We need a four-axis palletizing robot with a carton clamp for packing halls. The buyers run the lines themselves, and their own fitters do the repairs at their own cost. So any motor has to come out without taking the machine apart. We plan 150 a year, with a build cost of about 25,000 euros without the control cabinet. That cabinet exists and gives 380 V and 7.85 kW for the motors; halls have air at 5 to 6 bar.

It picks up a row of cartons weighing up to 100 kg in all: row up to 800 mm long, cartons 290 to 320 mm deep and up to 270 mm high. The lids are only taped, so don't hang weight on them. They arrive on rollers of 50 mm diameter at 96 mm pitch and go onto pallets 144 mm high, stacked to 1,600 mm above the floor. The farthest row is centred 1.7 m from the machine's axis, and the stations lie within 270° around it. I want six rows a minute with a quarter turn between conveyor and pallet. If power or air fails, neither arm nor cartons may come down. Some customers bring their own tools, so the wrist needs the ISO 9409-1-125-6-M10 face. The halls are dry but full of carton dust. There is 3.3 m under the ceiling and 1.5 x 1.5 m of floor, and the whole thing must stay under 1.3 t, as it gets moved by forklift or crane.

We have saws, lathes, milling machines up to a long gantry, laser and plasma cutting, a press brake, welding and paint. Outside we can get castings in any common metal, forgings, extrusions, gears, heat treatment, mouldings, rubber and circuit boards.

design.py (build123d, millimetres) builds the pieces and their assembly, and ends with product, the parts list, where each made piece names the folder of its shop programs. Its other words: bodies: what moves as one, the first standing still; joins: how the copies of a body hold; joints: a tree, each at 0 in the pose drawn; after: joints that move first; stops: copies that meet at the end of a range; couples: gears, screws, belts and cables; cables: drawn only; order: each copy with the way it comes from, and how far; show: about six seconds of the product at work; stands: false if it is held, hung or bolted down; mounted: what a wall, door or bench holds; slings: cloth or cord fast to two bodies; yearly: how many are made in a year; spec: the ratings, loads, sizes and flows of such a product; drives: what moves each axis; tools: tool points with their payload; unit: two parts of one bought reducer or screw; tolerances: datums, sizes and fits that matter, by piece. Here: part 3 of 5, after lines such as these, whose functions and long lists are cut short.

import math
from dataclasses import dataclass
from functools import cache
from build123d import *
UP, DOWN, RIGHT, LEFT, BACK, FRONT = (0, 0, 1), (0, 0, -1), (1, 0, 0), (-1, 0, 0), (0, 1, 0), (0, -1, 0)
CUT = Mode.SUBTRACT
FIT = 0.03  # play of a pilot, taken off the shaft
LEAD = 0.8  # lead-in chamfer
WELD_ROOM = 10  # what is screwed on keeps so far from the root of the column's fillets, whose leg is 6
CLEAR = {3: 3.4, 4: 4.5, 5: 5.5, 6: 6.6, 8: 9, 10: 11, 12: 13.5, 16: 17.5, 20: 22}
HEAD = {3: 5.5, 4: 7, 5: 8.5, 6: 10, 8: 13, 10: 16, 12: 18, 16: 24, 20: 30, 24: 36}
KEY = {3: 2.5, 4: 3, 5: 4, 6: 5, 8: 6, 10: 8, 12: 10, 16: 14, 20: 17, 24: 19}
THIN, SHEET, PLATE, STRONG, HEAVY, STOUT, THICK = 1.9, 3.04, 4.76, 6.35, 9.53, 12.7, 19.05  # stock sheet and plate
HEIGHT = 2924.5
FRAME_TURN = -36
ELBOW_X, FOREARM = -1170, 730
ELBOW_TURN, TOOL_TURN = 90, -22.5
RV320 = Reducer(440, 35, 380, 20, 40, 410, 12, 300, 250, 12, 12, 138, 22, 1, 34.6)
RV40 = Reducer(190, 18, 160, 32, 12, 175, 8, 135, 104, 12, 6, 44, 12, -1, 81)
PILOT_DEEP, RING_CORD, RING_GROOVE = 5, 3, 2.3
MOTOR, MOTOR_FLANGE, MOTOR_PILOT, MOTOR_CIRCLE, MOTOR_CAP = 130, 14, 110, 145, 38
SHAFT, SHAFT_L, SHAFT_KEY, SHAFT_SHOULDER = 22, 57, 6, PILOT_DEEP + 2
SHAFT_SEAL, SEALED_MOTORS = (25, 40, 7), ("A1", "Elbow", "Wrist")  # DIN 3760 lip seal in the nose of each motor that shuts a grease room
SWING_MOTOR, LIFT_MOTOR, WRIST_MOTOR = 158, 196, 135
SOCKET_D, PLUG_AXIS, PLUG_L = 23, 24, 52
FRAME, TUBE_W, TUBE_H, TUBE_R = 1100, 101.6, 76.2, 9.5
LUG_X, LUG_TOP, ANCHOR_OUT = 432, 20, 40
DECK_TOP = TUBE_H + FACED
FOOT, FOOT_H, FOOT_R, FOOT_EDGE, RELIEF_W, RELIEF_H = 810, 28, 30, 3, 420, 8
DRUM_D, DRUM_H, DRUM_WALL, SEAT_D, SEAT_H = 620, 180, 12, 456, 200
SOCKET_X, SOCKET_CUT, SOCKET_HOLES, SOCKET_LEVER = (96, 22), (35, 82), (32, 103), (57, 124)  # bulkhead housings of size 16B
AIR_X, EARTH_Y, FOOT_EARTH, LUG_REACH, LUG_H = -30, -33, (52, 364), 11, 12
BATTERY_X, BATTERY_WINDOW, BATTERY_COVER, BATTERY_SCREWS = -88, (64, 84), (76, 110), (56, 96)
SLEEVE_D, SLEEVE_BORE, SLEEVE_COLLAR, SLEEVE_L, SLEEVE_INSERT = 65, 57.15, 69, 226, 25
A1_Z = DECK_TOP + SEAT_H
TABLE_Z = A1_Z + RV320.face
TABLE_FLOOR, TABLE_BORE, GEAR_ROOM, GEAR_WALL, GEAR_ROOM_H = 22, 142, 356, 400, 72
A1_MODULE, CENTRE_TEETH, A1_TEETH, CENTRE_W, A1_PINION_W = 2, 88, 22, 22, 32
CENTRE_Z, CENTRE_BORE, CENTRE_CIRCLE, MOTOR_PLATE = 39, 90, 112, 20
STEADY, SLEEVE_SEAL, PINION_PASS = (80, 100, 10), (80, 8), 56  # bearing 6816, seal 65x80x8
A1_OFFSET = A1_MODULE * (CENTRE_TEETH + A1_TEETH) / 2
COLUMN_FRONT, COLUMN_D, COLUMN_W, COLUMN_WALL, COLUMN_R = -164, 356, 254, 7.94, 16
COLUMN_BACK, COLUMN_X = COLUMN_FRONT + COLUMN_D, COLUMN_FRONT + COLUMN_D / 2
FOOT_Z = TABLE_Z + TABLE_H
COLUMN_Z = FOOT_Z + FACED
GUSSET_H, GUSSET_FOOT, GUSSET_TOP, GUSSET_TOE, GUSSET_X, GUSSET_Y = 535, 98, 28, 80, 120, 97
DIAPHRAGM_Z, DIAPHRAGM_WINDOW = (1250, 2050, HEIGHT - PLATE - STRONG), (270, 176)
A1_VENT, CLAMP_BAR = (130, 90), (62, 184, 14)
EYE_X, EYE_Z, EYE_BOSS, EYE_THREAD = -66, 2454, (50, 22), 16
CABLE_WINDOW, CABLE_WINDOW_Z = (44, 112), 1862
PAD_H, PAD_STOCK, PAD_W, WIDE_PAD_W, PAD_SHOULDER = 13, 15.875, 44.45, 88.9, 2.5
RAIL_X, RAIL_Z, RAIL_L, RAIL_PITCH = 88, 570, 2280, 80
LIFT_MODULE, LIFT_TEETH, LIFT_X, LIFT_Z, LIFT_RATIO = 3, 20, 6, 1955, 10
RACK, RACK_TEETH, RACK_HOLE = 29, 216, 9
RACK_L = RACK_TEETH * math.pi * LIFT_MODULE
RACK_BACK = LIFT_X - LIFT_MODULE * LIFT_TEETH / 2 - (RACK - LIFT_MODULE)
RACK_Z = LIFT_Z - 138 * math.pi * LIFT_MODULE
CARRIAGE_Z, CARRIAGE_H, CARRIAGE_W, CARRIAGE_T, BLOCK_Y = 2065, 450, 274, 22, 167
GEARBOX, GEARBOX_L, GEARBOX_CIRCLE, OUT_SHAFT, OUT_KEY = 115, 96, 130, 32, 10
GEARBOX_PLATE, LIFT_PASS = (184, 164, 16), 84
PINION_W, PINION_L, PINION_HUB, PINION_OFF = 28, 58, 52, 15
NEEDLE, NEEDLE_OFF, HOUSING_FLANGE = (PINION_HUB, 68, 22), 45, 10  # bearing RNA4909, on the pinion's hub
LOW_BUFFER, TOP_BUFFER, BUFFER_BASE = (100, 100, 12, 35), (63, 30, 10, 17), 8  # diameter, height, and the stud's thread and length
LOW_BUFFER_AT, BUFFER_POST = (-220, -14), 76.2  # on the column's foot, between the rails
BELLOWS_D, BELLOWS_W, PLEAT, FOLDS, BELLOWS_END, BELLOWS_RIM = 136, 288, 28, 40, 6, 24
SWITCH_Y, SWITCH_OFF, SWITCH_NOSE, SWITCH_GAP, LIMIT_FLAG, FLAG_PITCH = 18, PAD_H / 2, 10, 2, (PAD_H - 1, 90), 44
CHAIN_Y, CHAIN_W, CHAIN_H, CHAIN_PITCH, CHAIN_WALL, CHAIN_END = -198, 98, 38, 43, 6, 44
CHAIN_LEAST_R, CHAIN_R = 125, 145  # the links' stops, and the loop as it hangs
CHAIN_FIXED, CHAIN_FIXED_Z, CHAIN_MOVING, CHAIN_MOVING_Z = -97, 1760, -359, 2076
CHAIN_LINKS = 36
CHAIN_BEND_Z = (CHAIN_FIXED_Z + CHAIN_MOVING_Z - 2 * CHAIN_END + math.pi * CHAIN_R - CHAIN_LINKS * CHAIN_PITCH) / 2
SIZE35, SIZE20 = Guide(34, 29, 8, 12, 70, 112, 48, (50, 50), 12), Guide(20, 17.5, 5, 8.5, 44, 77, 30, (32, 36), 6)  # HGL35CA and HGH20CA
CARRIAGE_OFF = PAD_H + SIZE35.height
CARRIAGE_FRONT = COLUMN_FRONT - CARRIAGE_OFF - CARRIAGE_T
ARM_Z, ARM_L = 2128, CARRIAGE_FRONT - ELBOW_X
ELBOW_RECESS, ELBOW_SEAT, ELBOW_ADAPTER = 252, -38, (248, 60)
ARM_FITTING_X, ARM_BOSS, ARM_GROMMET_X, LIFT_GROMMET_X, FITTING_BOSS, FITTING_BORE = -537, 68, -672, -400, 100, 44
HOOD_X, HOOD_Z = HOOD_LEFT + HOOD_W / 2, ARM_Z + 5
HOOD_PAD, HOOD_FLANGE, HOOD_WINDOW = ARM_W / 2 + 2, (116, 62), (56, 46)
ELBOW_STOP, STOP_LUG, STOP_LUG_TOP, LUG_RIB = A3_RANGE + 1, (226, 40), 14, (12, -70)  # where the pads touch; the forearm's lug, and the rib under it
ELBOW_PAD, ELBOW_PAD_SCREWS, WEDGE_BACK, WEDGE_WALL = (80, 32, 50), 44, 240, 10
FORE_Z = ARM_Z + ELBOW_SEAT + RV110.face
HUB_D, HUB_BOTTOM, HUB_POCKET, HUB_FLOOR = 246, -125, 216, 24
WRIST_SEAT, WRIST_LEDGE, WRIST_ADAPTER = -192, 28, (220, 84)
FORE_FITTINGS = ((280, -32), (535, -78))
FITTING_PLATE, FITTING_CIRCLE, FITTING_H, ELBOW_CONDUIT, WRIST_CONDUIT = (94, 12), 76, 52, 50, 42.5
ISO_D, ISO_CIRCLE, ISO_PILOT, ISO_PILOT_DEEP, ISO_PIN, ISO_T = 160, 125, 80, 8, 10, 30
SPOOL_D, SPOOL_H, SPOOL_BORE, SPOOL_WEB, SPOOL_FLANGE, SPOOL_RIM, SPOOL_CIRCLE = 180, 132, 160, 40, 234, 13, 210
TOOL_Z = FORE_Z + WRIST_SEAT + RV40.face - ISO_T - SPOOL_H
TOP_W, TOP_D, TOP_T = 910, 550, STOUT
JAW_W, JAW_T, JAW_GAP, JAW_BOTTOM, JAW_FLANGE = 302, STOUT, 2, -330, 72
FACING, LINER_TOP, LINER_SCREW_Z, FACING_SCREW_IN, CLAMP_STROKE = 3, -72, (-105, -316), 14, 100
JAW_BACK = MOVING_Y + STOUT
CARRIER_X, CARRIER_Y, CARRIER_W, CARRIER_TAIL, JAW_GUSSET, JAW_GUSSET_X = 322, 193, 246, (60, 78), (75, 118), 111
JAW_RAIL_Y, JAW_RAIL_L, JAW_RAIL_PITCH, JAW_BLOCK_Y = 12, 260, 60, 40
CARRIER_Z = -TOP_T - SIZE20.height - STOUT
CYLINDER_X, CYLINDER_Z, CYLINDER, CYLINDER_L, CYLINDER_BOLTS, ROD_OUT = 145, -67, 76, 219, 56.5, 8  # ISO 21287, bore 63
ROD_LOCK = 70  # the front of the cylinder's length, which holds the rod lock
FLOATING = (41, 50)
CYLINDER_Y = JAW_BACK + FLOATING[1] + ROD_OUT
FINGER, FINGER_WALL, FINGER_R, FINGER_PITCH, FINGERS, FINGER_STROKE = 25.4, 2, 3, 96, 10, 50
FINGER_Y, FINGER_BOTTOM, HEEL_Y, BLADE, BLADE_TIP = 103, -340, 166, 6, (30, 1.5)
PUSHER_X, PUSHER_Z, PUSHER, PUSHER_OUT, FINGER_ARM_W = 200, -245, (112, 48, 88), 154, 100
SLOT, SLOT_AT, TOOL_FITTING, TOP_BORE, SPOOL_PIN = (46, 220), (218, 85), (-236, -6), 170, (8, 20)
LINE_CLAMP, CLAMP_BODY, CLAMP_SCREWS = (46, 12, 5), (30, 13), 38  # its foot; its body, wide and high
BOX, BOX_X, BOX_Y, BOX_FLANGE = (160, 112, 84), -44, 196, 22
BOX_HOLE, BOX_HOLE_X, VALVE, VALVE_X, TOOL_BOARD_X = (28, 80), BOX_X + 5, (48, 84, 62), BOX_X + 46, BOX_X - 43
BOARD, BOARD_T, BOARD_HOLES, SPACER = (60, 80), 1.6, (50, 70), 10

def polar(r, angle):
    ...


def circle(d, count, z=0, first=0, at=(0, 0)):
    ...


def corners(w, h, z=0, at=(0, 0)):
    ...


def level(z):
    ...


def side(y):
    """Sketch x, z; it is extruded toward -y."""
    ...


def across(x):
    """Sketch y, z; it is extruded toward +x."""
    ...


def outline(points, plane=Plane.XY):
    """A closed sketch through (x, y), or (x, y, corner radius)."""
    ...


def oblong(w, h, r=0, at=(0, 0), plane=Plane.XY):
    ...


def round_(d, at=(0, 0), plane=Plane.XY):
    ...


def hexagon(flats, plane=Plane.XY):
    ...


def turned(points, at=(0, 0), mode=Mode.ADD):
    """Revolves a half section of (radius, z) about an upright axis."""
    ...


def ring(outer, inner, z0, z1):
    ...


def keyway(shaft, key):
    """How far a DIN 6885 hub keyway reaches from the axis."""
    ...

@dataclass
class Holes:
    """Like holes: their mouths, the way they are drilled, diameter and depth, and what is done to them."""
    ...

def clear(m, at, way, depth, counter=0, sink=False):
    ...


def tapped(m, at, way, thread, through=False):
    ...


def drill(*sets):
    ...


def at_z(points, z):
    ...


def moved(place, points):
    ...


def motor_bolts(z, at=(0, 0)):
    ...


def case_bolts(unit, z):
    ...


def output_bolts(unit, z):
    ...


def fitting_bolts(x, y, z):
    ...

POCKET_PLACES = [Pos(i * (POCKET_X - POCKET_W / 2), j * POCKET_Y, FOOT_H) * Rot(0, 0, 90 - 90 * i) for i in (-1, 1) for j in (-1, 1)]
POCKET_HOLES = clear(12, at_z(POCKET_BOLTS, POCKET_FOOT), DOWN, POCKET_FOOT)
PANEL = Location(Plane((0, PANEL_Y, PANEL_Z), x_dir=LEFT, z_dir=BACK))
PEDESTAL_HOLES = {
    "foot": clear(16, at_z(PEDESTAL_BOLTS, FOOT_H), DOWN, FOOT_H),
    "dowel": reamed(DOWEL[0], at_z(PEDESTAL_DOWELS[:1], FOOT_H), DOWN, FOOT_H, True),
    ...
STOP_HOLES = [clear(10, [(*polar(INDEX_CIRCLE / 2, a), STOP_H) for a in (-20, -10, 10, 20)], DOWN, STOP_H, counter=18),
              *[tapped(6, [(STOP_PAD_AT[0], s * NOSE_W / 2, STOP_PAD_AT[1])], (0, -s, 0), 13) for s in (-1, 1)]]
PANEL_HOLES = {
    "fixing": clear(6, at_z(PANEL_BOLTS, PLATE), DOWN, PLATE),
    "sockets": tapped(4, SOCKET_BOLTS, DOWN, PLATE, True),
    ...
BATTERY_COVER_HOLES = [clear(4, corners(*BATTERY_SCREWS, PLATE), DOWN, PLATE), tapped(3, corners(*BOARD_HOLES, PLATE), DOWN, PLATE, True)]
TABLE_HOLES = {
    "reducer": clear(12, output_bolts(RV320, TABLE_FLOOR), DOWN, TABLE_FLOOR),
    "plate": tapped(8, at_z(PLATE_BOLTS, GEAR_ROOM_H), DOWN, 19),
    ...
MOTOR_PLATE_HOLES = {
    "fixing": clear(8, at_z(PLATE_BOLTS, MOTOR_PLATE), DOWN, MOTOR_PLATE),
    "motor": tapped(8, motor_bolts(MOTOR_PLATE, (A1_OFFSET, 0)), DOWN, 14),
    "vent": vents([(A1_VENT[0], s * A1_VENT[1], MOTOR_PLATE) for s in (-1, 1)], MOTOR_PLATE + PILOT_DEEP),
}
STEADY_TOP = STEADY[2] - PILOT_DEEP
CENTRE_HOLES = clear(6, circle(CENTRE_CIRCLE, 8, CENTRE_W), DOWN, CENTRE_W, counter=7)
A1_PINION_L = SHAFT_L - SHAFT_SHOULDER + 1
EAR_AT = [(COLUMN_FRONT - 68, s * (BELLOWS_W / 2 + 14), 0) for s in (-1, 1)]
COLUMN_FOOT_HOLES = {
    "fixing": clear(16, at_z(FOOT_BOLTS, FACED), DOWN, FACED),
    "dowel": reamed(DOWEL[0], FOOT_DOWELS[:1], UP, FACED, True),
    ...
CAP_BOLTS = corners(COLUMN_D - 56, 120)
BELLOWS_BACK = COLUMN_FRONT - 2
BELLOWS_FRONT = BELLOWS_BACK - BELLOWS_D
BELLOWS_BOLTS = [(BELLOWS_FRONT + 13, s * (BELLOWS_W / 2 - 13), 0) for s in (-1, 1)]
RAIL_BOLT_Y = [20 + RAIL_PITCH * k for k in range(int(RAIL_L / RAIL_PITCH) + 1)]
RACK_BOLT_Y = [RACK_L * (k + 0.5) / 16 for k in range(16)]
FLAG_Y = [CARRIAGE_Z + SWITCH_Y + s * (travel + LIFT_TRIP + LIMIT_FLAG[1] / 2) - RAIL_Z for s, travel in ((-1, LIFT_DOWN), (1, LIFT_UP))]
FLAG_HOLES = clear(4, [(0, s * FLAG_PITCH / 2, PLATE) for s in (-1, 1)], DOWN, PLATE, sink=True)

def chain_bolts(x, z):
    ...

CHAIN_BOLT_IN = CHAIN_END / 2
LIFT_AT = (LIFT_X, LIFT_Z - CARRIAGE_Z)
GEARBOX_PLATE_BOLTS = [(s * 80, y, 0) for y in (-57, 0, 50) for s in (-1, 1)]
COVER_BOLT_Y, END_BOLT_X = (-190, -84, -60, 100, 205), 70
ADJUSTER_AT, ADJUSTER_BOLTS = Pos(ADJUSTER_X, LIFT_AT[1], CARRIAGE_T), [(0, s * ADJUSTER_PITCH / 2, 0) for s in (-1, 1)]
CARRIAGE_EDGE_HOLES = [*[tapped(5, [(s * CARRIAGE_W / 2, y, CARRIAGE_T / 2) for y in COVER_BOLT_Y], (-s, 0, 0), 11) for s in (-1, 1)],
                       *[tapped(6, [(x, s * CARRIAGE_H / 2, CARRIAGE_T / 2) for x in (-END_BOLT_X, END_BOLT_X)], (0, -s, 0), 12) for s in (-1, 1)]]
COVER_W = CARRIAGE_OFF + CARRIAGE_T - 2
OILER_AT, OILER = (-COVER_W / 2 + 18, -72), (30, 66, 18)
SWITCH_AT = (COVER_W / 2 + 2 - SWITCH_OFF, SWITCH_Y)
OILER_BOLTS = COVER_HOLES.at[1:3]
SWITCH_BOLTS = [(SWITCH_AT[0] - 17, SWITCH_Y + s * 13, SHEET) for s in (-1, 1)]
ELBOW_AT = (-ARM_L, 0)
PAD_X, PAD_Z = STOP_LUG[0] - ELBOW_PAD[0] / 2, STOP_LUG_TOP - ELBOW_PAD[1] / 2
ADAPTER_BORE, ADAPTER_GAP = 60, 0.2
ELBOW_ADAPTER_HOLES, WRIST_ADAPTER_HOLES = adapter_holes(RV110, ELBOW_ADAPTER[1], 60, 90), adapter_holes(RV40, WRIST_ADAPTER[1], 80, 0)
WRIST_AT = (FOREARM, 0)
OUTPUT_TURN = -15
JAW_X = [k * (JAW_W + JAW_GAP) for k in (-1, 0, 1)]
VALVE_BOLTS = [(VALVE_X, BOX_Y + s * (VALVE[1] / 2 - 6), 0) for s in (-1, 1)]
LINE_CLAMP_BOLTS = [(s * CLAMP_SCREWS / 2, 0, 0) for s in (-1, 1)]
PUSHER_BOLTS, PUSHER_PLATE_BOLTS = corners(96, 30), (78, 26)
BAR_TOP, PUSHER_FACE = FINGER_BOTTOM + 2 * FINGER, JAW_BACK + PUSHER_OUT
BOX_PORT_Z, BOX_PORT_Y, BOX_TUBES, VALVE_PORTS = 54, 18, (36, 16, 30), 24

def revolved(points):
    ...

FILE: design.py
def make_o_ring(inner):
    with BuildPart() as part:
        Torus((inner + RING_CORD) / 2, RING_CORD / 2)
    return part.part


def motor_sockets(length):
    """Where the power and the encoder socket stand; z points out of the motor."""
    return [Location(Plane(p, x_dir=UP, z_dir=RIGHT)) for p in ((MOTOR / 2, 26, length - 28), (48, 0, length + 22))]


def make_motor_frame(length, sealed=False):
    """Its face is z = 0, its shaft points down."""
    with BuildPart() as part:
        extrude(oblong(MOTOR, MOTOR, 6), length)
        for x, y, _ in corners(MOTOR, MOTOR):
            extrude(oblong(44, 44, 8, (x, y), level(MOTOR_FLANGE)), length, mode=CUT)
        turned([(0, -PILOT_DEEP), (MOTOR_PILOT / 2 - FIT - 0.5, -PILOT_DEEP), (MOTOR_PILOT / 2 - FIT, 0.5 - PILOT_DEEP), (MOTOR_PILOT / 2 - FIT, 1), (52, length),
                (50, length + 8), (42, length + 8), (42, length + MOTOR_CAP, 4), (0, length + MOTOR_CAP)])
        for place in motor_sockets(length):
            extrude(round_(SOCKET_D, plane=Plane(place)), 14)
        extrude(round_(28, (0, length + 22), across(38)), 10)
        turned([(0, -PILOT_DEEP), (12.7, -PILOT_DEEP), (12.7, 3), (26, 3), (26, 18), (59, 18), (59, length - 50), (26, length - 50), (26, length - 35), (50, length - 35),
                (50, length - 6), (9, length - 6), (9, length + 4), (36, length + 4), (36, length + 33), (0, length + 33)], mode=CUT)
        if sealed:
            extrude(round_(SHAFT_SEAL[1], plane=level(-PILOT_DEEP)), SHAFT_SEAL[2], mode=CUT)
        drill(clear(8, motor_bolts(0), UP, MOTOR_FLANGE - 1))
    return part.part


def make_motor_stator(length):
    return revolved([(41, 22), (55, 22), (55, 30), (59, 30), (59, length - 58), (55, length - 58), (55, length - 52), (41, length - 52), (41, length - 58),
                     (38.6, length - 58), (38.6, 30), (41, 30)])


SHAFT_END = tapped(6, [(0, 0, -SHAFT_L)], UP, 20)


def make_motor_rotor(length):
    with BuildPart() as part:
        turned([(0, -SHAFT_L), (SHAFT / 2 - 0.6, -SHAFT_L), (SHAFT / 2 - 0.01, 0.6 - SHAFT_L), (SHAFT / 2 - 0.01, -SHAFT_SHOULDER), (12.48, -SHAFT_SHOULDER), (12.48, 18.05), (16, 18.05), (16, 30),
                (38, 30), (38, length - 58), (16, length - 58), (16, length - 50.05), (12.48, length - 50.05), (12.48, length - 35), (8, length - 35), (8, length + 24), (0, length + 24)])
        extrude(oblong(6, SHAFT_KEY - 0.02, at=(SHAFT / 2 - 0.5, 0), plane=level(4 - SHAFT_L)), 38)
        drill(SHAFT_END)
    return part.part


def make_motor_brake():
    return revolved([(8.2, 0), (44, 0), (44, 4), (30, 4), (30, 5), (44, 5), (44, 9), (50, 9), (50, 27), (14, 27), (14, 9), (8.2, 9)])


def make_motor_encoder():
    return revolved([(8.1, 0), (28, 0), (28, 4), (24, 4), (24, 24), (0, 24), (0, 21), (8.1, 21)])


def make_motor_plug():
    """An angled screw-lock plug; its cable leaves along +x."""
    with BuildPart() as part:
        turned([(SOCKET_D / 2, 2), (14, 2), (14, 16), (13, 16), (13, PLUG_AXIS + 12, 5), (0, PLUG_AXIS + 12), (0, 15), (SOCKET_D / 2, 15)])
        extrude(round_(17, (0, PLUG_AXIS), Plane.YZ), PLUG_L - 16)
        extrude(round_(20, (0, PLUG_AXIS), across(PLUG_L - 16)), 16)
    return part.part


def race_size(unit):
    return unit.output, unit.spigot - (24 if unit.side > 0 else 8), unit.race


def race_z(unit):
    """Undersides of the two main bearings and of the lip seal."""
    low, high = -unit.lower, unit.top
    return (low + 6, high - 8 - unit.race, high - 8) if unit.side > 0 else (low + 8, high - 6 - unit.race, low)


def case_ring(unit):
    """Bore of the case's O-ring, and the face that its groove is in."""
    return (unit.spigot + 4, 0) if unit.side > 0 else (unit.spigot - 14, unit.top)


def output_ring(unit):
    return unit.output - 14 if unit.side > 0 else unit.bore + 16


def groove(inner, z, depth):
    return ring(inner + 8, inner, z - depth, z + depth)


def make_reducer_case(unit):
    r, race, pins = unit.spigot / 2 - FIT, race_size(unit)[1] / 2, (unit.output + race_size(unit)[1]) / 4
    low, high, lip = -unit.lower, unit.top, unit.output / 2 + 1
    z0, z1, _ = race_z(unit)
    below = [(race, z0), (lip, z0), (lip, low)] if unit.side > 0 else [(race, low)]
    above = [(race, high)] if unit.side > 0 else [(lip, high), (lip, high - 6), (race, high - 6)]
    with BuildPart() as part:
        turned([(r - 1, low), (r, low + 1), (r, 0), (unit.d / 2, 0), (unit.d / 2, unit.flange), (r, unit.flange), (r, high - 1), (r - 1, high), *above,
                (race, z1), (pins, z1), (pins, z0 + unit.race), (race, z0 + unit.race), *below])
        turned(groove(*case_ring(unit), RING_GROOVE - ADAPTER_GAP * (unit.side < 0)), mode=CUT)
        drill(clear(unit.screw, case_bolts(unit, unit.flange), DOWN, unit.flange - 1))
    return part.part


def output_holes(unit):
    return tapped(unit.out_screw, output_bolts(unit, unit.face), (0, 0, -unit.side), 2 * unit.out_screw)

def make_reducer_output(unit):
    """The carrier, with the two cycloid discs that run in the case's ring of pins."""
    r, pins = unit.output / 2 - FIT, (unit.output + race_size(unit)[1]) / 4 - 0.3
    z0, z1, _ = race_z(unit)
    a, b = z0 + unit.race + 0.05, z1 - 0.05
    low, high = (2 - unit.lower, unit.face) if unit.side > 0 else (unit.face, unit.top - 2)
    with BuildPart() as part:
        turned([(unit.bore / 2, low), (r - 0.5, low), (r, low + 0.5), (r, a), (pins, a), (pins, (a + b) / 2 - 1), (r, (a + b) / 2 - 1), (r, (a + b) / 2 + 1), (pins, (a + b) / 2 + 1),
                (pins, b), (r, b), (r, high - 0.5), (r - 0.5, high), (unit.bore / 2, high)])
        turned(groove(output_ring(unit), unit.face, RING_GROOVE), mode=CUT)
        drill(output_holes(unit))
    return part.part


INPUT_SOLID = 33


def make_input_gear():
    """On the motor's shaft, in the motor's coordinates; its teeth aren't drawn."""
    with BuildPart() as part:
        turned([(3.3, -SHAFT_L - INPUT_SOLID), (21.5, -SHAFT_L - INPUT_SOLID), (21.5, -SHAFT_L - 15), (19, -SHAFT_L - 15), (19, -12), (SHAFT / 2 + LEAD, -12),
                (SHAFT / 2, -12 - LEAD), (SHAFT / 2, -SHAFT_L), (3.3, -SHAFT_L)])
        extrude(oblong(keyway(SHAFT, SHAFT_KEY), SHAFT_KEY, at=(keyway(SHAFT, SHAFT_KEY) / 2, 0), plane=level(2 - SHAFT_L)), SHAFT_L, mode=CUT)
    return part.part


HOLLOW_INPUT_HOLES = tapped(6, circle(CENTRE_CIRCLE, 8, CENTRE_Z), DOWN, 12, True)


def make_hollow_input():
    """The A1 reducer's input shaft, in the turntable's coordinates."""
    top, shoulder = GEAR_ROOM_H + STEADY_TOP, GEAR_ROOM_H - PILOT_DEEP
    with BuildPart() as part:
        turned([(35, -50), (44, -50), (44, -30), (RV320.bore / 2 - 0.5, -30), (RV320.bore / 2 - 0.5, -8), (44, -8), (44, CENTRE_Z - 12), (65, CENTRE_Z - 12), (65, CENTRE_Z),
                ((CENTRE_BORE - FIT) / 2, CENTRE_Z), ((CENTRE_BORE - FIT) / 2, CENTRE_Z + CENTRE_W), (42.5, shoulder), (STEADY[0] / 2 + 0.01, shoulder),
                (STEADY[0] / 2 + 0.01, top - 0.5), (STEADY[0] / 2 - 0.5, top), (35, top)])
        drill(HOLLOW_INPUT_HOLES)
    return part.part


GEARBOX_HOLES = [tapped(8, circle(GEARBOX_CIRCLE, 4, 0, 45), UP, 16), tapped(8, motor_bolts(GEARBOX_L), DOWN, 19)]
OUT_END = PINION_OFF - CARRIAGE_OFF - CARRIAGE_T - GEARBOX_PLATE[2]
OUT_HOLE = tapped(10, [(0, 0, OUT_END + 1)], UP, 24)


def make_gearbox_case():
    with BuildPart() as part:
        extrude(oblong(GEARBOX, GEARBOX, 10), GEARBOX_L - 26)
        extrude(oblong(MOTOR, MOTOR, 6, plane=level(GEARBOX_L - 26)), 26)
        extrude(round_(MOTOR_PILOT - 2 * FIT), -PILOT_DEEP)
        extrude(round_(10, (31, 16), across(GEARBOX / 2)), 2)  # the grease plug
        turned([(0, -PILOT_DEEP), (20.05, -PILOT_DEEP), (20.05, 4), (46, 4), (46, GEARBOX_L - 40), (24, GEARBOX_L - 40), (24, GEARBOX_L - 6), (MOTOR_PILOT / 2, GEARBOX_L - 6),
                (MOTOR_PILOT / 2, GEARBOX_L), (0, GEARBOX_L)], mode=CUT)
        drill(*GEARBOX_HOLES)
    return part.part


def make_gearbox_output():
    shoulder = OUT_END + PINION_L
    with BuildPart() as part:
        turned([(0, OUT_END + 1), (OUT_SHAFT / 2 - 0.8, OUT_END + 1), (OUT_SHAFT / 2 - 0.01, OUT_END + 1.8), (OUT_SHAFT / 2 - 0.01, shoulder), (20, shoulder), (20, 4.05),
                (45.5, 4.05), (45.5, GEARBOX_L - 40.05), (20, GEARBOX_L - 40.05), (20, 12), (0, 12)])
        extrude(oblong(8, OUT_KEY - 0.02, at=(OUT_SHAFT / 2 - 1, 0), plane=level(OUT_END + 5)), 48)
        drill(OUT_HOLE)
    return part.part


def make_gearbox_input():
    """Sun gear and hub, in the motor's coordinates."""
    with BuildPart() as part:
        turned([(0, 12.5 - GEARBOX_L), (19.5, 12.5 - GEARBOX_L), (19.5, -39.5), (23.9, -39.5), (23.9, -8), (SHAFT / 2 + LEAD, -8), (SHAFT / 2, -8 - LEAD), (SHAFT / 2, -SHAFT_L), (0, -SHAFT_L)])
        extrude(oblong(keyway(SHAFT, SHAFT_KEY), SHAFT_KEY, at=(keyway(SHAFT, SHAFT_KEY) / 2, 0), plane=level(2 - SHAFT_L)), SHAFT_L, mode=CUT)
    return part.part


def make_end_washer(d, m):
    """A countersunk shaft-end washer; it lies under z = 0."""
    return revolved([(CLEAR[m] / 2, 0), (d / 2, 0), (d / 2, -0.7 * m), (1.12 * m, -0.7 * m), (CLEAR[m] / 2, -0.7 * m + 1.12 * m - CLEAR[m] / 2)])


def rail_section(guide, play=0):
    w, h = guide.w / 2 + play, guide.h + play
    half = [(w - 0.6, 0), (w, 0.6), (w, h * 0.35), (w * 0.72 + play, h * 0.5), (w * 0.72 + play, h * 0.62), (w, h * 0.78), (w, h * 0.92), (w * 0.86, h)]
    return half + [(-x, z) for x, z in half[::-1]]


def rail_holes(guide, bolts):
    return Holes([(0, y, guide.h) for y in bolts], DOWN, CLEAR[guide.screw], guide.h, counter=(HEAD[guide.screw] + 1, guide.sunk))


def make_rail(guide, length, bolts):
    with BuildPart() as part:
        extrude(outline(rail_section(guide), side(length)), length)
        drill(rail_holes(guide, bolts))
    return part.part


def block_holes(guide):
    return tapped(guide.screw, corners(*guide.holes, guide.height), DOWN, guide.thread)


def make_guide_block(guide):
    low = guide.h * 0.26
    with BuildPart() as part:
        extrude(oblong(guide.block_w, guide.height - low, 1, (0, (guide.height + low) / 2), Plane.XZ), guide.block_l * 0.36, both=True)
        extrude(oblong(guide.block_w - 2, guide.height - low - 1, 2, (0, (guide.height + low - 1) / 2), Plane.XZ), guide.block_l / 2, both=True)
        extrude(outline(rail_section(guide, 0.04), Plane.XZ), guide.block_l, both=True, mode=CUT)
        drill(block_holes(guide))
    return part.part


RACK_HOLES = Holes([(RACK_HOLE, y, RACK) for y in RACK_BOLT_Y], DOWN, CLEAR[8], RACK, counter=(14, 9))


def make_rack():
    """Its back is x = 0; each end is the middle of a gap."""
    pitch, slope = math.pi * LIFT_MODULE, math.tan(math.radians(20))
    root, tip = RACK - 2.25 * LIFT_MODULE, RACK
    foot, top = pitch / 4 + 1.25 * LIFT_MODULE * slope, pitch / 4 - LIFT_MODULE * slope
    teeth = [(x, pitch * (k + 0.5) + y) for k in range(RACK_TEETH) for x, y in ((root, -foot), (tip, -top), (tip, top), (root, foot))]
    with BuildPart() as part:
        extrude(outline([(0, 0), (root, 0), *teeth, (root, RACK_L), (0, RACK_L)]), RACK)
        drill(RACK_HOLES)
    return part.part


def make_buffer(d, h, m):
    """A rubber buffer with a stud."""
    return revolved([(0, -1.7 * m), (m / 2, -1.7 * m), (m / 2, 0), (d / 2, 0), (d / 2, h, 2), (0, h)])


def make_lift_buffer(d, h, m, length):
    """Cellular polyurethane on a steel base with a stud; it takes its rated energy in 70% of its height."""
    top = BUFFER_BASE + h
    return revolved([(0, -length), (m / 2, -length), (m / 2, 0), (d / 2, 0), (d / 2, top, 6), (0, top)])


ELBOW_PAD_HOLES = clear(6, [(s * ELBOW_PAD_SCREWS / 2, 0, ELBOW_PAD[2]) for s in (-1, 1)], DOWN, ELBOW_PAD[2], counter=ELBOW_PAD[2] - 4)


def make_elbow_pad():
    """Polyurethane on a steel back, which the screws bear on. It stops the loaded forearm from full speed, 355 J with the rotor, in 21 mm or 6.5 degrees
    and with about 35 kN; the screws' heads are then still 15 mm from the wedge."""
    with BuildPart() as part:
        extrude(oblong(*ELBOW_PAD[:2], 2), ELBOW_PAD[2])
        drill(ELBOW_PAD_HOLES)
    return part.part


def make_needle_bearing():
    """Its needles run on the pinion's ground hub."""
    return revolved(ring(NEEDLE[1], NEEDLE[0] + FIT, 0, NEEDLE[2]))


def bellows_outline(inset, t, z):
    half = [(BELLOWS_BACK, BELLOWS_W / 2 - inset), (BELLOWS_FRONT + inset, BELLOWS_W / 2 - inset)]
    inner = [(BELLOWS_BACK, BELLOWS_W / 2 - inset - t), (BELLOWS_FRONT + inset + t, BELLOWS_W / 2 - inset - t)]
    both = lambda points: points + [(x, -y) for x, y in points[::-1]]
    return outline(both(half) + both(inner)[::-1], level(z))


UPPER_Z, LOWER_L = CARRIAGE_Z + CARRIAGE_H / 2 + SHEET, CARRIAGE_Z - CARRIAGE_H / 2 - SHEET - COLUMN_Z
UPPER_L = HEIGHT - PLATE - UPPER_Z


def make_bellows(length):
    """Pleated cloth, open toward the column; the length takes in both flanges."""
    first, step = BELLOWS_END + 6, (length - 2 * BELLOWS_END - 12) / (2 * FOLDS)
    with BuildPart() as part:
        folds = [bellows_outline(0 if k % 2 else PLEAT - 2, 2, first + k * step) for k in range(2 * FOLDS + 1)]
        loft([bellows_outline(BELLOWS_RIM - 2, 2, BELLOWS_END), *folds, bellows_outline(BELLOWS_RIM - 2, 2, length - BELLOWS_END)], ruled=True)
    return part.part


BELLOWS_HOLES = tapped(6, at_z(BELLOWS_BOLTS, BELLOWS_END), DOWN, BELLOWS_END, True)


def make_bellows_flange(ears=False):
    with BuildPart() as part:
        extrude(bellows_outline(0, BELLOWS_RIM, 0), BELLOWS_END)
        for x, y, _ in EAR_AT * ears:
            extrude(oblong(24, 32, 4, (x, y - math.copysign(5, y))), BELLOWS_END)
        if ears:  # on the column's foot, its ends keep off the weld
            split(bisect_by=across(COLUMN_FRONT - WELD_ROOM), keep=Keep.BOTTOM)
        drill(clear(6, EAR_AT, UP, BELLOWS_END) if ears else BELLOWS_HOLES)
    return part.part


CHAIN_CENTRE, CHAIN_TOP = Vector(CHAIN_FIXED - CHAIN_R, CHAIN_BEND_Z), Vector(CHAIN_MOVING, CHAIN_MOVING_Z - CHAIN_END)
CHAIN_SPAN = CHAIN_TOP - CHAIN_CENTRE
CHAIN_LEAN = math.degrees(math.atan2(CHAIN_SPAN.X, CHAIN_SPAN.Y) + math.asin(CHAIN_R / CHAIN_SPAN.length))
CHAIN_LEAVES = CHAIN_CENTRE + Vector(polar(CHAIN_R, 180 - CHAIN_LEAN))


def chain_path():
    """The chain's centre line in x and z, from the column to the arm. It bends one way only, and its moving leg leans on the bracket's pivot."""
    with BuildLine(mode=Mode.PRIVATE) as path:
        Line((CHAIN_FIXED, CHAIN_FIXED_Z - CHAIN_END), (CHAIN_FIXED, CHAIN_BEND_Z))
        ThreePointArc((CHAIN_FIXED, CHAIN_BEND_Z), CHAIN_CENTRE - Vector(0, CHAIN_R), CHAIN_LEAVES)
        Line(CHAIN_LEAVES, CHAIN_TOP)
    return path.wire()


def make_drag_chain():
    """Side plates, pivot eyes and crossbars of all links."""
    path, count = chain_path(), CHAIN_LINKS
    spot = lambda k, off=0: tuple(path @ (k / count) + Vector(0, 0, off).cross(path % (k / count)))[:2]
    edge = lambda off: [spot(k, off) for k in range(count + 1)]
    with BuildPart() as part:
        with BuildSketch(side(CHAIN_Y + CHAIN_W / 2), side(CHAIN_Y - CHAIN_W / 2 + CHAIN_WALL)):
            add(outline(edge(CHAIN_H / 2) + edge(-CHAIN_H / 2)[::-1]))
            with Locations(*[spot(k) for k in range(1, count)]):
                Circle(5.5, mode=CUT)
        extrude(amount=CHAIN_WALL)
        with BuildSketch(side(CHAIN_Y + (CHAIN_W - CHAIN_WALL) / 2)):
            with Locations(*[Location(spot(k + 0.5, off), (path % ((k + 0.5) / count)).get_signed_angle(Vector(RIGHT))) for k in range(count) for off in (-16, 16)]):
                Rectangle(26, 4)
        extrude(amount=CHAIN_W - CHAIN_WALL)
        split(bisect_by=level(CHAIN_TOP.Y), keep=Keep.BOTTOM)
    return part.part


CHAIN_END_HOLES = tapped(6, moved(Pos(0, -CHAIN_Y), chain_bolts(CHAIN_H / 2, -CHAIN_BOLT_IN)), LEFT, CHAIN_WALL, True)


def make_chain_end():
    """The cables are tied to its comb."""
    with BuildPart() as part:
        extrude(oblong(CHAIN_H, CHAIN_W), -CHAIN_END)
        extrude(oblong(CHAIN_H, CHAIN_W - 2 * CHAIN_WALL, at=(-CHAIN_WALL, 0)), -CHAIN_END, mode=CUT)
        for k in range(8):
            extrude(oblong(4, 6, at=(CHAIN_H / 2 - 2, 11 * (k - 3.5))), 18)
        drill(CHAIN_END_HOLES)
    return part.part


def make_hoist_ring():
    """A swivel lifting point; its link hangs along -y."""
    with BuildPart() as part:
        turned([(0, -20), (8, -20), (8, 0), (19, 0), (19, 10), (15, 14), (15, 30, 6), (0, 30)])
        with BuildLine(mode=Mode.PRIVATE) as path:
            FilletPolyline((22, 0, 19), (22, -72, 19), (-22, -72, 19), (-22, 0, 19), radius=21, close=True)
        sweep(round_(13, (22, 19), side(-36)), path.wire())
    return part.part


def make_conduit_fitting(conduit):
    r = conduit / 2
    with BuildPart() as part:
        turned([(r - 3, 0), (44, 0), (44, 5), (r + 3, 5), (r + 3, FITTING_H - 18), (r + 4.5, FITTING_H - 18), (r + 4.5, FITTING_H - 2), (r + 3, FITTING_H), (r + 0.5, FITTING_H), (r + 0.5, 22), (r - 3, 22)])
        drill(clear(5, fitting_bolts(0, 0, 5), DOWN, 5))
    return part.part


def make_grommet(d):
    return revolved([(d / 2 - 5, -10), (d / 2 - 0.5, -10), (d / 2 + 0.1, -8), (d / 2 + 0.1, 0), (d / 2 + 10, 0), (d / 2 + 9, 4), (d / 2 - 5, 4)])


ORANGE, BLACK, PALE = "#d9601e plastic", "black rubber", "#c9d2d4 plastic"
LANES = {  # diameter, finish, place on the connector plate, place in the A1 sleeve
    "Lift power": (11, ORANGE, (SOCKET_X[0], 7), polar(18, 0)), "Lift encoder": (7, BLACK, (SOCKET_X[1], 0), polar(21, 45)),
    "Elbow power": (11, ORANGE, (SOCKET_X[0], -7), polar(18, 180)), "Elbow encoder": (7, BLACK, (SOCKET_X[1], -11), polar(21, 315)),
    "Wrist power": (11, ORANGE, (SOCKET_X[0], -21), polar(18, 270)), "Wrist encoder": (7, BLACK, (SOCKET_X[1], -22), polar(21, 225)),
    "signal": (8, BLACK, (SOCKET_X[1], 22), (0, 5)), "air": (10, PALE, (AIR_X, 0), (0, -5.5)),
    "A1 encoder": (7, BLACK, (SOCKET_X[1], 11), polar(21, 135)), "A1 power": (11, ORANGE, (SOCKET_X[0], 21), polar(18, 90)),
}


def lane_out(name):
    """How far along the row of leads this one lies, in the clamp bar and in the chain."""
    return sum(lane[0] + 1.6 for lane in list(LANES.values())[:list(LANES).index(name)]) + LANES[name][0] / 2


def clamp_y(name):
    return lane_out(name) - 84


def make_sleeve_insert():
    """Split rubber, which grips the ten leads at the fixed end of their twist."""
    with BuildPart() as part:
        turned([(0, 0), (SLEEVE_BORE / 2 + 0.1, 0), (SLEEVE_BORE / 2 + 0.1, SLEEVE_INSERT - 2), (SLEEVE_BORE / 2 - 1, SLEEVE_INSERT), (0, SLEEVE_INSERT)])
        drill(*[Holes([(*at, 0)], UP, d, SLEEVE_INSERT) for d, _, _, at in LANES.values()])
    return part.part


CLAMP_BAR_HOLES = clear(6, [(COLUMN_X + x, y, -CLAMP_BAR[2]) for x, y, _ in CAP_BOLTS if x < 0], UP, CLAMP_BAR[2])


def make_clamp_bar():
    """Split, with a rubber insert for each lead; it grips them at the turning end of their twist, and they hang from it."""
    w, d, h = CLAMP_BAR
    with BuildPart() as part:
        extrude(oblong(w, d, 4, (CHAIN_FIXED + 13 - w / 2, 0)), -h)
        drill(CLAMP_BAR_HOLES, *[Holes([(CHAIN_FIXED, clamp_y(name), 0)], DOWN, lane[0], h) for name, lane in LANES.items()])
    return part.part


def make_line_clamp(bores):
    """Split; it hangs under z = 0 and grips lines that run along y."""
    _, length, foot = LINE_CLAMP
    with BuildPart() as part:
        extrude(oblong(*LINE_CLAMP[:2], 2), -foot)
        extrude(oblong(CLAMP_BODY[0], length), -CLAMP_BODY[1])
        drill(clear(4, LINE_CLAMP_BOLTS, DOWN, foot), *[Holes([(x, -length / 2, -CLAMP_BODY[1] / 2)], BACK, d, length) for x, d in bores])
    return part.part


def make_edge_guard():
    w, h = CABLE_WINDOW
    with BuildPart() as part:
        extrude(oblong(w + 0.2, h + 0.2, 14.1), -COLUMN_WALL - 2)
        extrude(oblong(w + 10, h + 10, 19), 3)
        extrude(oblong(w - 6, h - 6, 11), 2 * COLUMN_WALL, both=True, mode=CUT)
    return part.part


def make_tube_plug():
    inner = FINGER - 2 * FINGER_WALL + 0.04
    with BuildPart() as part:
        extrude(oblong(FINGER, FINGER, FINGER_R), 3)
        extrude(oblong(inner, inner, FINGER_R - FINGER_WALL), -12)
        extrude(oblong(inner - 4, inner - 4, 1), -12, mode=CUT)
    return part.part


def make_ring_terminal():
    """Its barrel is bent up, toward +x."""
    with BuildPart() as part:
        extrude(round_(12), 1)
        extrude(oblong(LUG_REACH, 5, at=(LUG_REACH / 2, 0)), 1)
        extrude(round_(5, (LUG_REACH, 0)), LUG_H)
        extrude(round_(6.4), 1, mode=CUT)
    return part.part


def make_toothed_washer():  # its teeth aren't drawn
    return revolved(ring(11, 6.4, 0, TOOTHED))


def make_panel_socket():
    with BuildPart() as part:
        extrude(oblong(43, 113, 4), 4)
        extrude(oblong(40, 92, 5), 27)
        extrude(oblong(SOCKET_CUT[0] - 1, SOCKET_CUT[1] - 1, 3), -22)
        extrude(oblong(34, 84, 3, plane=level(12)), 15, mode=CUT)
        extrude(oblong(4, 4, at=(15, 12), plane=level(12)), 15)  # key
        w, reach = SOCKET_LEVER[0] / 2, SOCKET_LEVER[1] / 2
        for s in (-1, 1):  # the two locking levers on their pivots
            half = [(w, s * 26), (w, s * reach, 4)], [(w - 3, s * 26), (w - 3, s * (reach - 3), 1)]
            outer, inner = (points + [(-p[0], *p[1:]) for p in points[::-1]] for points in half)
            extrude(outline(outer + inner[::-1], level(4)), 8)
            extrude(round_(6, (s * 32, 8), Plane.YZ), w - 1, both=True)
        drill(clear(4, corners(*SOCKET_HOLES, 4), DOWN, 4))
    return part.part


def make_air_inlet():
    with BuildPart() as part:
        extrude(hexagon(22), 8)
        turned([(0, -16), (8, -16), (8, 22), (0, 22)])
        extrude(round_(10), 30, both=True, mode=CUT)
    return part.part


INLET_THREAD, FITTING_NOSE = 24, 16


def make_grease_nipple(thread=10):
    with BuildPart() as part:
        extrude(hexagon(13), 5)
        turned([(0, -thread), (5, -thread), (5, 5), (2.5, 6), (2.5, 8), (3.3, 9.5), (2, 12), (0, 12)])
    return part.part


def make_relief_plug():
    """Lets air and spent grease out."""
    with BuildPart() as part:
        extrude(hexagon(8, Plane.XY.rotated((0, 0, 30))), 6)
        turned([(0, -10), (4, -10), (4, 0), (2.5, 0), (2.5, 10), (3.5, 11), (3.5, 14), (2, 16), (0, 16)])
    return part.part


def make_tube_fitting():
    with BuildPart() as part:
        extrude(hexagon(13), FITTING_NOSE)
        extrude(round_(10), -10)
        extrude(round_(6), FITTING_NOSE, both=True, mode=CUT)
    return part.part


SPACER_HOLE = tapped(3, [(0, 0, SPACER)], DOWN, 6)


def make_spacer():
    with BuildPart() as part:
        extrude(hexagon(5.5), SPACER)
        extrude(round_(3), -4.5)
        drill(SPACER_HOLE)
    return part.part


def make_oiler():
    """A brass grease distributor with a nipple below, an outlet for each block and one for the rack."""
    with BuildPart() as part:
        extrude(oblong(*OILER[:2], 2), OILER[2])
        for k in range(5):
            extrude(round_(8, ((k - 2) * 12, OILER[2] / 2), across(OILER[0] / 2)), 9)
        extrude(round_(6.5, (0, OILER[2] / 2), side(-OILER[1] / 2)), 10)
        drill(clear(5, [(x - OILER_AT[0], y - OILER_AT[1], OILER[2]) for x, y, _ in OILER_BOLTS], DOWN, OILER[2]))
    return part.part


def make_limit_switch():
    """Its nose looks at the rail pad's side, and trips when a flag half covers it. Its plug points up."""
    with BuildPart() as part:
        extrude(oblong(SWITCH_NOSE, SWITCH_NOSE, 2), -(CARRIAGE_W / 2 + SHEET - RAIL_X - PAD_W / 2 - PLATE - SWITCH_GAP))
        extrude(round_(8, (0, -10 - SHEET), side(20)), 18)
        extrude(oblong(28, 40, 2, (-9, 0)), 3)
        drill(clear(3, moved(Pos(-SWITCH_AT[0], -SWITCH_AT[1], 3 - SHEET), SWITCH_BOLTS), DOWN, 3))
    return part.part


CYLINDER_HOLES = tapped(8, corners(CYLINDER_BOLTS, CYLINDER_BOLTS), DOWN, 18)
PORT_Z, REED_Z, ROD_HOLE = (-12 - ROD_LOCK, 12 - CYLINDER_L), (-32 - ROD_LOCK, -122 - ROD_LOCK), tapped(10, [(0, 0, ROD_OUT)], DOWN, 16)


def make_clamp_cylinder():
    """Its front face is z = 0, with the rod lock behind it; its ports, the lock's port and two reed switches lie toward +x."""
    with BuildPart() as part:
        extrude(oblong(CYLINDER, CYLINDER, 9), -CYLINDER_L)
        for z in PORT_Z:
            extrude(round_(14, (0, z), Plane.YZ), CYLINDER / 2 + 8)
        for z in REED_Z:
            extrude(oblong(4, 7, at=(CYLINDER / 2 + 1, 0), plane=level(z - 12)), 24)
        extrude(round_(11, (0, -ROD_LOCK / 2), Plane.YZ), CYLINDER / 2 + 7)
        turned([(0, 0), (8.04, 0), (8.04, -18 - ROD_LOCK), (31.5, -18 - ROD_LOCK), (31.5, -36 - ROD_LOCK - CLAMP_STROKE), (0, -36 - ROD_LOCK - CLAMP_STROKE)], mode=CUT)
        drill(CYLINDER_HOLES)
    return part.part


def make_clamp_rod():
    with BuildPart() as part:
        back = -36 - ROD_LOCK - CLAMP_STROKE
        turned([(0, back), (31.46, back), (31.46, back + 18), (8, back + 18), (8, ROD_OUT), (0, ROD_OUT)])
        drill(ROD_HOLE)
    return part.part


FLOATING_HOLE = tapped(10, [(0, 0, FLOATING[1])], DOWN, 16)


def make_floating_joint():
    """A ball in its case lets the rod lie 1 mm and 5 degrees off the jaw's guides."""
    d, length = FLOATING
    with BuildPart() as part:
        turned([(0, -12), (5, -12), (5, 0), (8, 0), (8, 10), (d / 2, 10, 3), (d / 2, length - 12), (0, length - 12)])
        extrude(hexagon(27, level(length)), -12)
        drill(FLOATING_HOLE)
    return part.part


PUSHER_PORT_Z, PUSHER_REED_Z = (14, PUSHER[2] - 14), (22, 64)
PUSHER_HOLES = tapped(6, PUSHER_BOLTS, UP, 15)
PUSHER_PLATE_HOLES = tapped(6, corners(*PUSHER_PLATE_BOLTS, PUSHER_OUT), DOWN, 10, True)


def make_pusher_body():
    """A guided cylinder; it stands on its rear face, and has its ports and two reed switches on top."""
    with BuildPart() as part:
        extrude(oblong(*PUSHER[:2], 3), PUSHER[2])
        for z in PUSHER_PORT_Z:
            extrude(round_(11, (0, z), side(0)), PUSHER[1] / 2 + 7)
        for z in PUSHER_REED_Z:
            extrude(oblong(7, 4, at=(16, -PUSHER[1] / 2 - 1), plane=level(z - 12)), 24)
        turned([(0, 12), (16, 12), (16, 24 + FINGER_STROKE), (8.04, 24 + FINGER_STROKE), (8.04, PUSHER[2]), (0, PUSHER[2])], mode=CUT)
        for s in (-1, 1):
            extrude(round_(16.08, (s * 32, 0), level(3)), PUSHER[2], mode=CUT)
        drill(PUSHER_HOLES)
    return part.part


def make_pusher_rod():
    with BuildPart() as part:
        turned([(0, 12 + FINGER_STROKE), (15.96, 12 + FINGER_STROKE), (15.96, 24 + FINGER_STROKE), (8, 24 + FINGER_STROKE), (8, PUSHER_OUT - 5), (0, PUSHER_OUT - 5)])
        for s in (-1, 1):
            extrude(round_(16, (s * 32, 0), level(4 + FINGER_STROKE)), PUSHER_OUT - 9 - FINGER_STROKE)
        extrude(oblong(PUSHER[0] - 2, PUSHER[1] - 4, 3, plane=level(PUSHER_OUT - 10)), 10)
        drill(PUSHER_PLATE_HOLES)
    return part.part


PRESSURE_PORT, PRESSURE_SWITCH = tapped(10, [(-12, 13 - VALVE[1] / 2, 30)], BACK, 10), (16, 20)


def make_pressure_switch():
    """Closes when the clamp's full pressure stands behind the pistons."""
    d, length = PRESSURE_SWITCH
    with BuildPart() as part:
        turned([(0, -8), (5, -8), (5, 0), (d / 2 - 1, 0), (d / 2 - 1, length, 2), (0, length)])
        extrude(hexagon(d), 6)
    return part.part


def make_valves():
    with BuildPart() as part:
        extrude(oblong(*VALVE[:2], 2), 10)
        extrude(oblong(VALVE[0], VALVE[1] - 26, 2), 44)
        extrude(oblong(24, 34, 2, (-VALVE[0] / 2 - 8, 10), level(VALVE_PORTS)), 16)
        for s in (-1, 1):
            extrude(oblong(VALVE[0], 22, 2, (0, s * BOX_PORT_Y)), VALVE[2])
            extrude(round_(10, (s * BOX_PORT_Y, BOX_PORT_Z), Plane.YZ), VALVE[0] / 2 + 6)
        extrude(oblong(VALVE[0], 10, 2), VALVE[2] - 4)  # the rod locks' valve
        drill(clear(5, moved(Pos(-VALVE_X, -BOX_Y, 10), VALVE_BOLTS), DOWN, 10), PRESSURE_PORT)
    return part.part


@cache
def make_screw(standard, m, length):
    tip = [(0, -length), (m / 2 - 0.6, -length), (m / 2, 0.6 - length)]
    with BuildPart() as part:
        if standard == "ISO4762":
            turned([*tip, (m / 2, 0), (HEAD[m] / 2, 0), (HEAD[m] / 2, 0.9 * m), (0.45 * HEAD[m], m), (0, m)])
            extrude(hexagon(KEY[m], level(m)), -0.55 * m, mode=CUT)
        elif standard == "ISO10642":
            turned([*tip, (m / 2, -0.62 * m), (1.12 * m, 0), (0, 0)])
            extrude(hexagon(KEY[m] - 1), -0.44 * m, mode=CUT)
        elif standard == "ISO7380":
            r = {3: 2.85, 4: 3.8, 5: 4.75, 6: 5.25, 8: 7}[m]
            turned([*tip, (m / 2, 0), (r, 0), (r, 0.1 * m), (0.8 * r, 0.38 * m), (0.45 * r, 0.55 * m), (0, 0.55 * m)])
            extrude(hexagon({3: 2, 4: 2.5}.get(m, KEY[m] - 1), level(0.55 * m)), -0.35 * m, mode=CUT)
        elif standard == "ISO4026":
            turned([*tip, (m / 2, 0), (0, 0)])
            extrude(hexagon(m / 2), -0.49 * m, mode=CUT)
        else:
            turned([*tip, (m / 2, 0), (0, 0)])
            extrude(hexagon(HEAD[m]), {6: 4, 8: 5.3, 12: 7.5}[m])
    return part.part


def make_dowel(d, length):
    return revolved([(0, 0), (0.4 * d, 0), (d / 2, 0.1 * d), (d / 2, length - 0.1 * d), (0.4 * d, length), (0, length)])


def make_washer(outer, inner, t):
    return revolved(ring(outer, inner, 0, t))


def make_nut(m, height):
    with BuildPart() as part:
        extrude(hexagon(HEAD[m]), height)
        extrude(round_(m), height, mode=CUT)
    return part.part


def make_floor_anchor():
    """An M16 anchor with its washer and nut."""  # its 125 mm in the concrete aren't drawn
    with BuildPart() as part:
        turned([(0, -PLATE), (8, -PLATE), (8, 0), (15, 0), (15, 3), (8, 3), (8, 30), (7, 31), (0, 31)])
        extrude(hexagon(24, level(3)), 14.8)
    return part.part


# ---------------------------------------------------------------- where everything stands
def facing(origin, x, z):
    return Location(Plane(origin, x_dir=x, z_dir=z))


def upright(x, y, z, angle, t):
    """A plate of thickness t on edge, centred on a line that leaves (x, y) at that angle."""
    return Pos(x, y, z) * Rot(0, 0, angle) * Rot(90, 0, 0) * Pos(0, 0, -t / 2)


BOTH = (-1, 1)
BASE = Rot(0, 0, FRAME_TURN)
BEAM_Y = (FRAME - TUBE_W) / 2
BEAMS = [BASE * Pos(0, s * BEAM_Y, TUBE_H / 2) for s in BOTH]
CROSS_TUBES = [BASE * Pos(s * BEAM_Y, 0, TUBE_H / 2) * Rot(0, 0, 90) for s in BOTH]
LUGS = [BASE * Pos(i * LUG_X, j * FRAME / 2, TUBE_H / 2) * Rot(0, 0, 90 * j) for j in BOTH for i in BOTH]
PEDESTAL = BASE * Pos(0, 0, DECK_TOP)
POCKETS = [PEDESTAL * place for place in POCKET_PLACES]
STOP = PEDESTAL * Pos(0, 0, DRUM_H) * Rot(0, 0, -90)
PANEL_AT = PEDESTAL * PANEL
BATTERY_AT = PANEL_AT * Pos(BATTERY_X, 0, PLATE)
BATTERY_BOARD = BATTERY_AT * Pos(0, 0, -SPACER) * Rot(0, 180, 0)
NUT_H, TOOTHED = 5.2, 0.7
TERMINALS = [PANEL_AT * Pos(AIR_X, EARTH_Y) * Rot(180, 0, 0), PANEL_AT * Pos(AIR_X, EARTH_Y, PLATE + NUT_H) * Rot(0, 0, 180), PEDESTAL * Pos(*FOOT_EARTH, FOOT_H) * Rot(0, 0, 180)]
A1 = Pos(0, 0, A1_Z)
TABLE = Pos(0, 0, TABLE_Z)
A1_INPUT = TABLE * Rot(0, 0, 180 / CENTRE_TEETH)
GEAR_LID = TABLE * Pos(0, 0, GEAR_ROOM_H)
A1_SHAFT = GEAR_LID * Pos(A1_OFFSET, 0, MOTOR_PLATE)
A1_MOTOR = A1_SHAFT * Rot(0, 0, 90)
A1_PINION = A1_SHAFT * Pos(0, 0, -SHAFT_SHOULDER - A1_PINION_L)
COLUMN_FOOT, COLUMN, CAP = Pos(0, 0, FOOT_Z), Pos(0, 0, COLUMN_Z), Pos(0, 0, HEIGHT - PLATE)
GUSSETS = [*[upright(GUSSET_X, s * COLUMN_W / 2, COLUMN_Z, 90 * s, THICK) for s in BOTH], *[upright(COLUMN_BACK, s * GUSSET_Y, COLUMN_Z, 0, THICK) for s in BOTH]]
EYES = [facing((EYE_X, s * COLUMN_W / 2, EYE_Z), (-s, 0, 0), (0, s, 0)) for s in BOTH]
FACE = facing((COLUMN_FRONT, 0, 0), FRONT, LEFT)
RAIL_PAD = FACE * Pos(RAIL_X, RAIL_Z)
RAILS = [FACE * Pos(s * RAIL_X, RAIL_Z, PAD_H) for s in BOTH]
RACK_AT = FACE * Pos(RACK_BACK, RACK_Z, PAD_H)
POST = Pos(*LOW_BUFFER_AT, COLUMN_Z)
FLAGS = [RAIL_PAD * facing((PAD_W / 2, y, SWITCH_OFF), DOWN, RIGHT) for y in FLAG_Y]
CLAMP_BAR_AT = Pos(0, 0, DIAPHRAGM_Z[0])
CARRIAGE = FACE * Pos(0, CARRIAGE_Z, CARRIAGE_OFF)
COVERS = [facing((CARRIAGE_FRONT + COVER_W / 2, y, CARRIAGE_Z), RIGHT, FRONT) for y in (-CARRIAGE_W / 2, CARRIAGE_W / 2 + SHEET)]
END_FRAMES = [Pos(0, 0, COLUMN_Z + LOWER_L), Pos(0, 0, UPPER_Z - SHEET)]
LIFT_PLATE = CARRIAGE * Pos(*LIFT_AT, CARRIAGE_T)
STRIKER_AT, MESH_ADJUSTER = END_FRAMES[0] * Pos(0, 0, -STOUT), CARRIAGE * ADJUSTER_AT
PLATE_WASHERS = [LIFT_PLATE * Pos(p) for p in at_z(GEARBOX_PLATE_BOLTS, GEARBOX_PLATE[2])]
LIFT_GEARBOX = LIFT_PLATE * Pos(0, 0, GEARBOX_PLATE[2])
LIFT_PINION = LIFT_GEARBOX * Pos(0, 0, OUT_END)
A2_MOTOR = LIFT_GEARBOX * Pos(0, 0, GEARBOX_L)

ARM = Pos(CARRIAGE_FRONT, 0, ARM_Z)
HOOD = facing((HOOD_X, -HOOD_PAD, HOOD_Z), RIGHT, FRONT)
A3 = ARM * Pos(*ELBOW_AT, ELBOW_SEAT)
A3_MOTOR = A3 * Pos(0, 0, ELBOW_ADAPTER[1])
FORE = Pos(ELBOW_X, 0, FORE_Z) * Rot(0, 0, 180 + ELBOW_TURN)
HUB_COVER = FORE * Pos(0, 0, HUB_BOTTOM - SHEET)
ELBOW_PADS = [FORE * facing((PAD_X, s * STOP_LUG[1] / 2, PAD_Z), RIGHT, (0, s, 0)) for s in BOTH]
A4 = FORE * Pos(*WRIST_AT, WRIST_SEAT)
A4_MOTOR = A4 * Pos(0, 0, WRIST_ADAPTER[1]) * Rot(0, 0, 180)
TOOL = Pos(A4.position.X, A4.position.Y, TOOL_Z) * Rot(0, 0, TOOL_TURN)
TOOL_FLANGE = TOOL * Pos(0, 0, SPOOL_H)
A4_OUTPUT = TOOL_FLANGE * Pos(0, 0, ISO_T - RV40.face) * Rot(0, 0, OUTPUT_TURN)
CONDUIT_PLATES = [ARM * Pos(ARM_FITTING_X, 0, ARM_BOSS), *[FORE * Pos(x, 0, z) for x, z in FORE_FITTINGS], TOOL * Pos(TOOL_FITTING)]
FITTINGS = [place * Pos(0, 0, FITTING_PLATE[1]) for place in CONDUIT_PLATES]
FIXED_JAWS = [TOOL * facing((x, JAW_T - TOP_D / 2, 0), RIGHT, FRONT) for x in JAW_X]
MOVING_JAW = TOOL * facing((0, JAW_BACK, 0), RIGHT, FRONT)
CARRIERS = [TOOL * Pos(s * CARRIER_X, CARRIER_Y, CARRIER_Z) for s in BOTH]
JAW_RAILS = [TOOL * Pos(s * CARRIER_X, JAW_RAIL_Y, -TOP_T) * Rot(0, 180, 0) for s in BOTH]
CYLINDERS = [TOOL * facing((s * CYLINDER_X, CYLINDER_Y, CYLINDER_Z), (-s, 0, 0), FRONT) for s in BOTH]
MOUNTS = [TOOL * Pos(s * CYLINDER_X, CYLINDER_Y, CYLINDER_Z) for s in BOTH]
PUSHERS = [TOOL * facing((s * PUSHER_X, JAW_BACK, PUSHER_Z), RIGHT, BACK) for s in BOTH]
FINGER_ARMS = [TOOL * Pos(s * PUSHER_X, 0) for s in BOTH]
FINGER_BAR = TOOL * facing((0, HEEL_Y + FINGER / 2, BAR_TOP - FINGER / 2), BACK, RIGHT)
VALVES, TOOL_BOARD = TOOL * Pos(VALVE_X, BOX_Y), TOOL * Pos(TOOL_BOARD_X, BOX_Y, SPACER)
MOTORS = {"A1": (A1_MOTOR, SWING_MOTOR, (-90, -90)), "Lift": (A2_MOTOR, LIFT_MOTOR, (0, 0)),
          "Elbow": (A3_MOTOR, SWING_MOTOR, (-90, 90)), "Wrist": (A4_MOTOR, WRIST_MOTOR, (90, 90))}  # place, length, how its plugs are turned
PLUGS = {name: [place * socket * Rot(0, 0, turn) for socket, turn in zip(motor_sockets(length), turns)] for name, (place, length, turns) in MOTORS.items()}


def seats(places, *sets, out=0):
    places = places if isinstance(places, list) else [places]
    return [place * seat for place in places for holes in sets for seat in holes.places(out)]


def motor_screws(place, length=30):
    return "ISO4762", 8, length, [place * Pos(p) for p in motor_bolts(MOTOR_FLANGE)]


FLIP = Rot(180, 0, 0)
cover_seats = seats(CARRIAGE, *CARRIAGE_EDGE_HOLES[:2], out=SHEET)
oiler_seats = [cover_seats.pop(len(COVER_BOLT_Y) + 1) * Pos(0, 0, OILER[2]) for _ in OILER_BOLTS]
SCREWS = {  # standard, thread, length, seats; all are tightened to torque, and those of the gripper also get thread lock
    "Pedestal screw": ("ISO4762", 16, 45, seats(PEDESTAL, PEDESTAL_HOLES["foot"])),
    "Pocket bolt": ("ISO4017", 12, 35, seats(POCKETS, POCKET_HOLES)),
    "Stop screw": ("ISO4762", 10, 70, seats(STOP, STOP_HOLES[0])),
    "Panel screw": ("ISO4762", 6, 16, seats(PANEL_AT, PANEL_HOLES["fixing"])),
    "Socket screw": ("ISO4762", 4, 8, seats(PANEL_AT, PANEL_HOLES["sockets"], out=4)),
    "Earth bolt": ("ISO4017", 6, 20, seats(PANEL_AT, PANEL_HOLES["earth"], out=1 + TOOTHED)),
    "Earth screw": ("ISO4017", 6, 12, seats(PEDESTAL, PEDESTAL_HOLES["earth"], out=1 + TOOTHED)),
    "Battery board screw": ("ISO7380", 3, 6, [BATTERY_BOARD * Pos(p) for p in corners(*BOARD_HOLES, BOARD_T)]),
    "Battery cover screw": ("ISO4762", 4, 10, seats(BATTERY_AT, BATTERY_COVER_HOLES[0])),
    "A1 case screw": ("ISO4762", 12, 55, seats(PEDESTAL, PEDESTAL_HOLES["reducer"], out=RV320.flange)),
    "Turntable screw": ("ISO4762", 12, 40, seats(TABLE, TABLE_HOLES["reducer"])),
    "Dog screw": ("ISO4762", 12, 40, seats(TABLE, TABLE_HOLES["dog"])),
    "Centre gear screw": ("ISO4762", 6, 25, seats(A1_INPUT * Pos(0, 0, CENTRE_Z), CENTRE_HOLES)),
    "Motor plate screw": ("ISO4762", 8, 35, seats(GEAR_LID, MOTOR_PLATE_HOLES["fixing"])),
    "A1 motor screw": motor_screws(A1_MOTOR, 25),
    **{f"{axis} vent plug": ("ISO4026", 8, 10, seats(place, holes))
       for axis, place, holes in (("A1", GEAR_LID, MOTOR_PLATE_HOLES["vent"]), ("Elbow", A3, ELBOW_ADAPTER_HOLES[2]))},
    "A1 pinion screw, thread lock": ("ISO10642", 6, 20, [A1_PINION * FLIP * Pos(0, 0, 0.7 * 6)]),
    "Column screw": ("ISO4762", 16, 40, seats(COLUMN_FOOT, COLUMN_FOOT_HOLES["fixing"])),
    "Rail screw": ("ISO4762", 8, 30, seats(RAILS, rail_holes(SIZE35, RAIL_BOLT_Y))),
    "Rack screw": ("ISO4762", 8, 30, seats(RACK_AT, RACK_HOLES)),
    "Limit flag screw, thread lock": ("ISO10642", 4, 12, seats(FLAGS, FLAG_HOLES)),
    "Clamp bar screw": ("ISO4762", 6, 20, seats(CLAMP_BAR_AT, CLAMP_BAR_HOLES)),
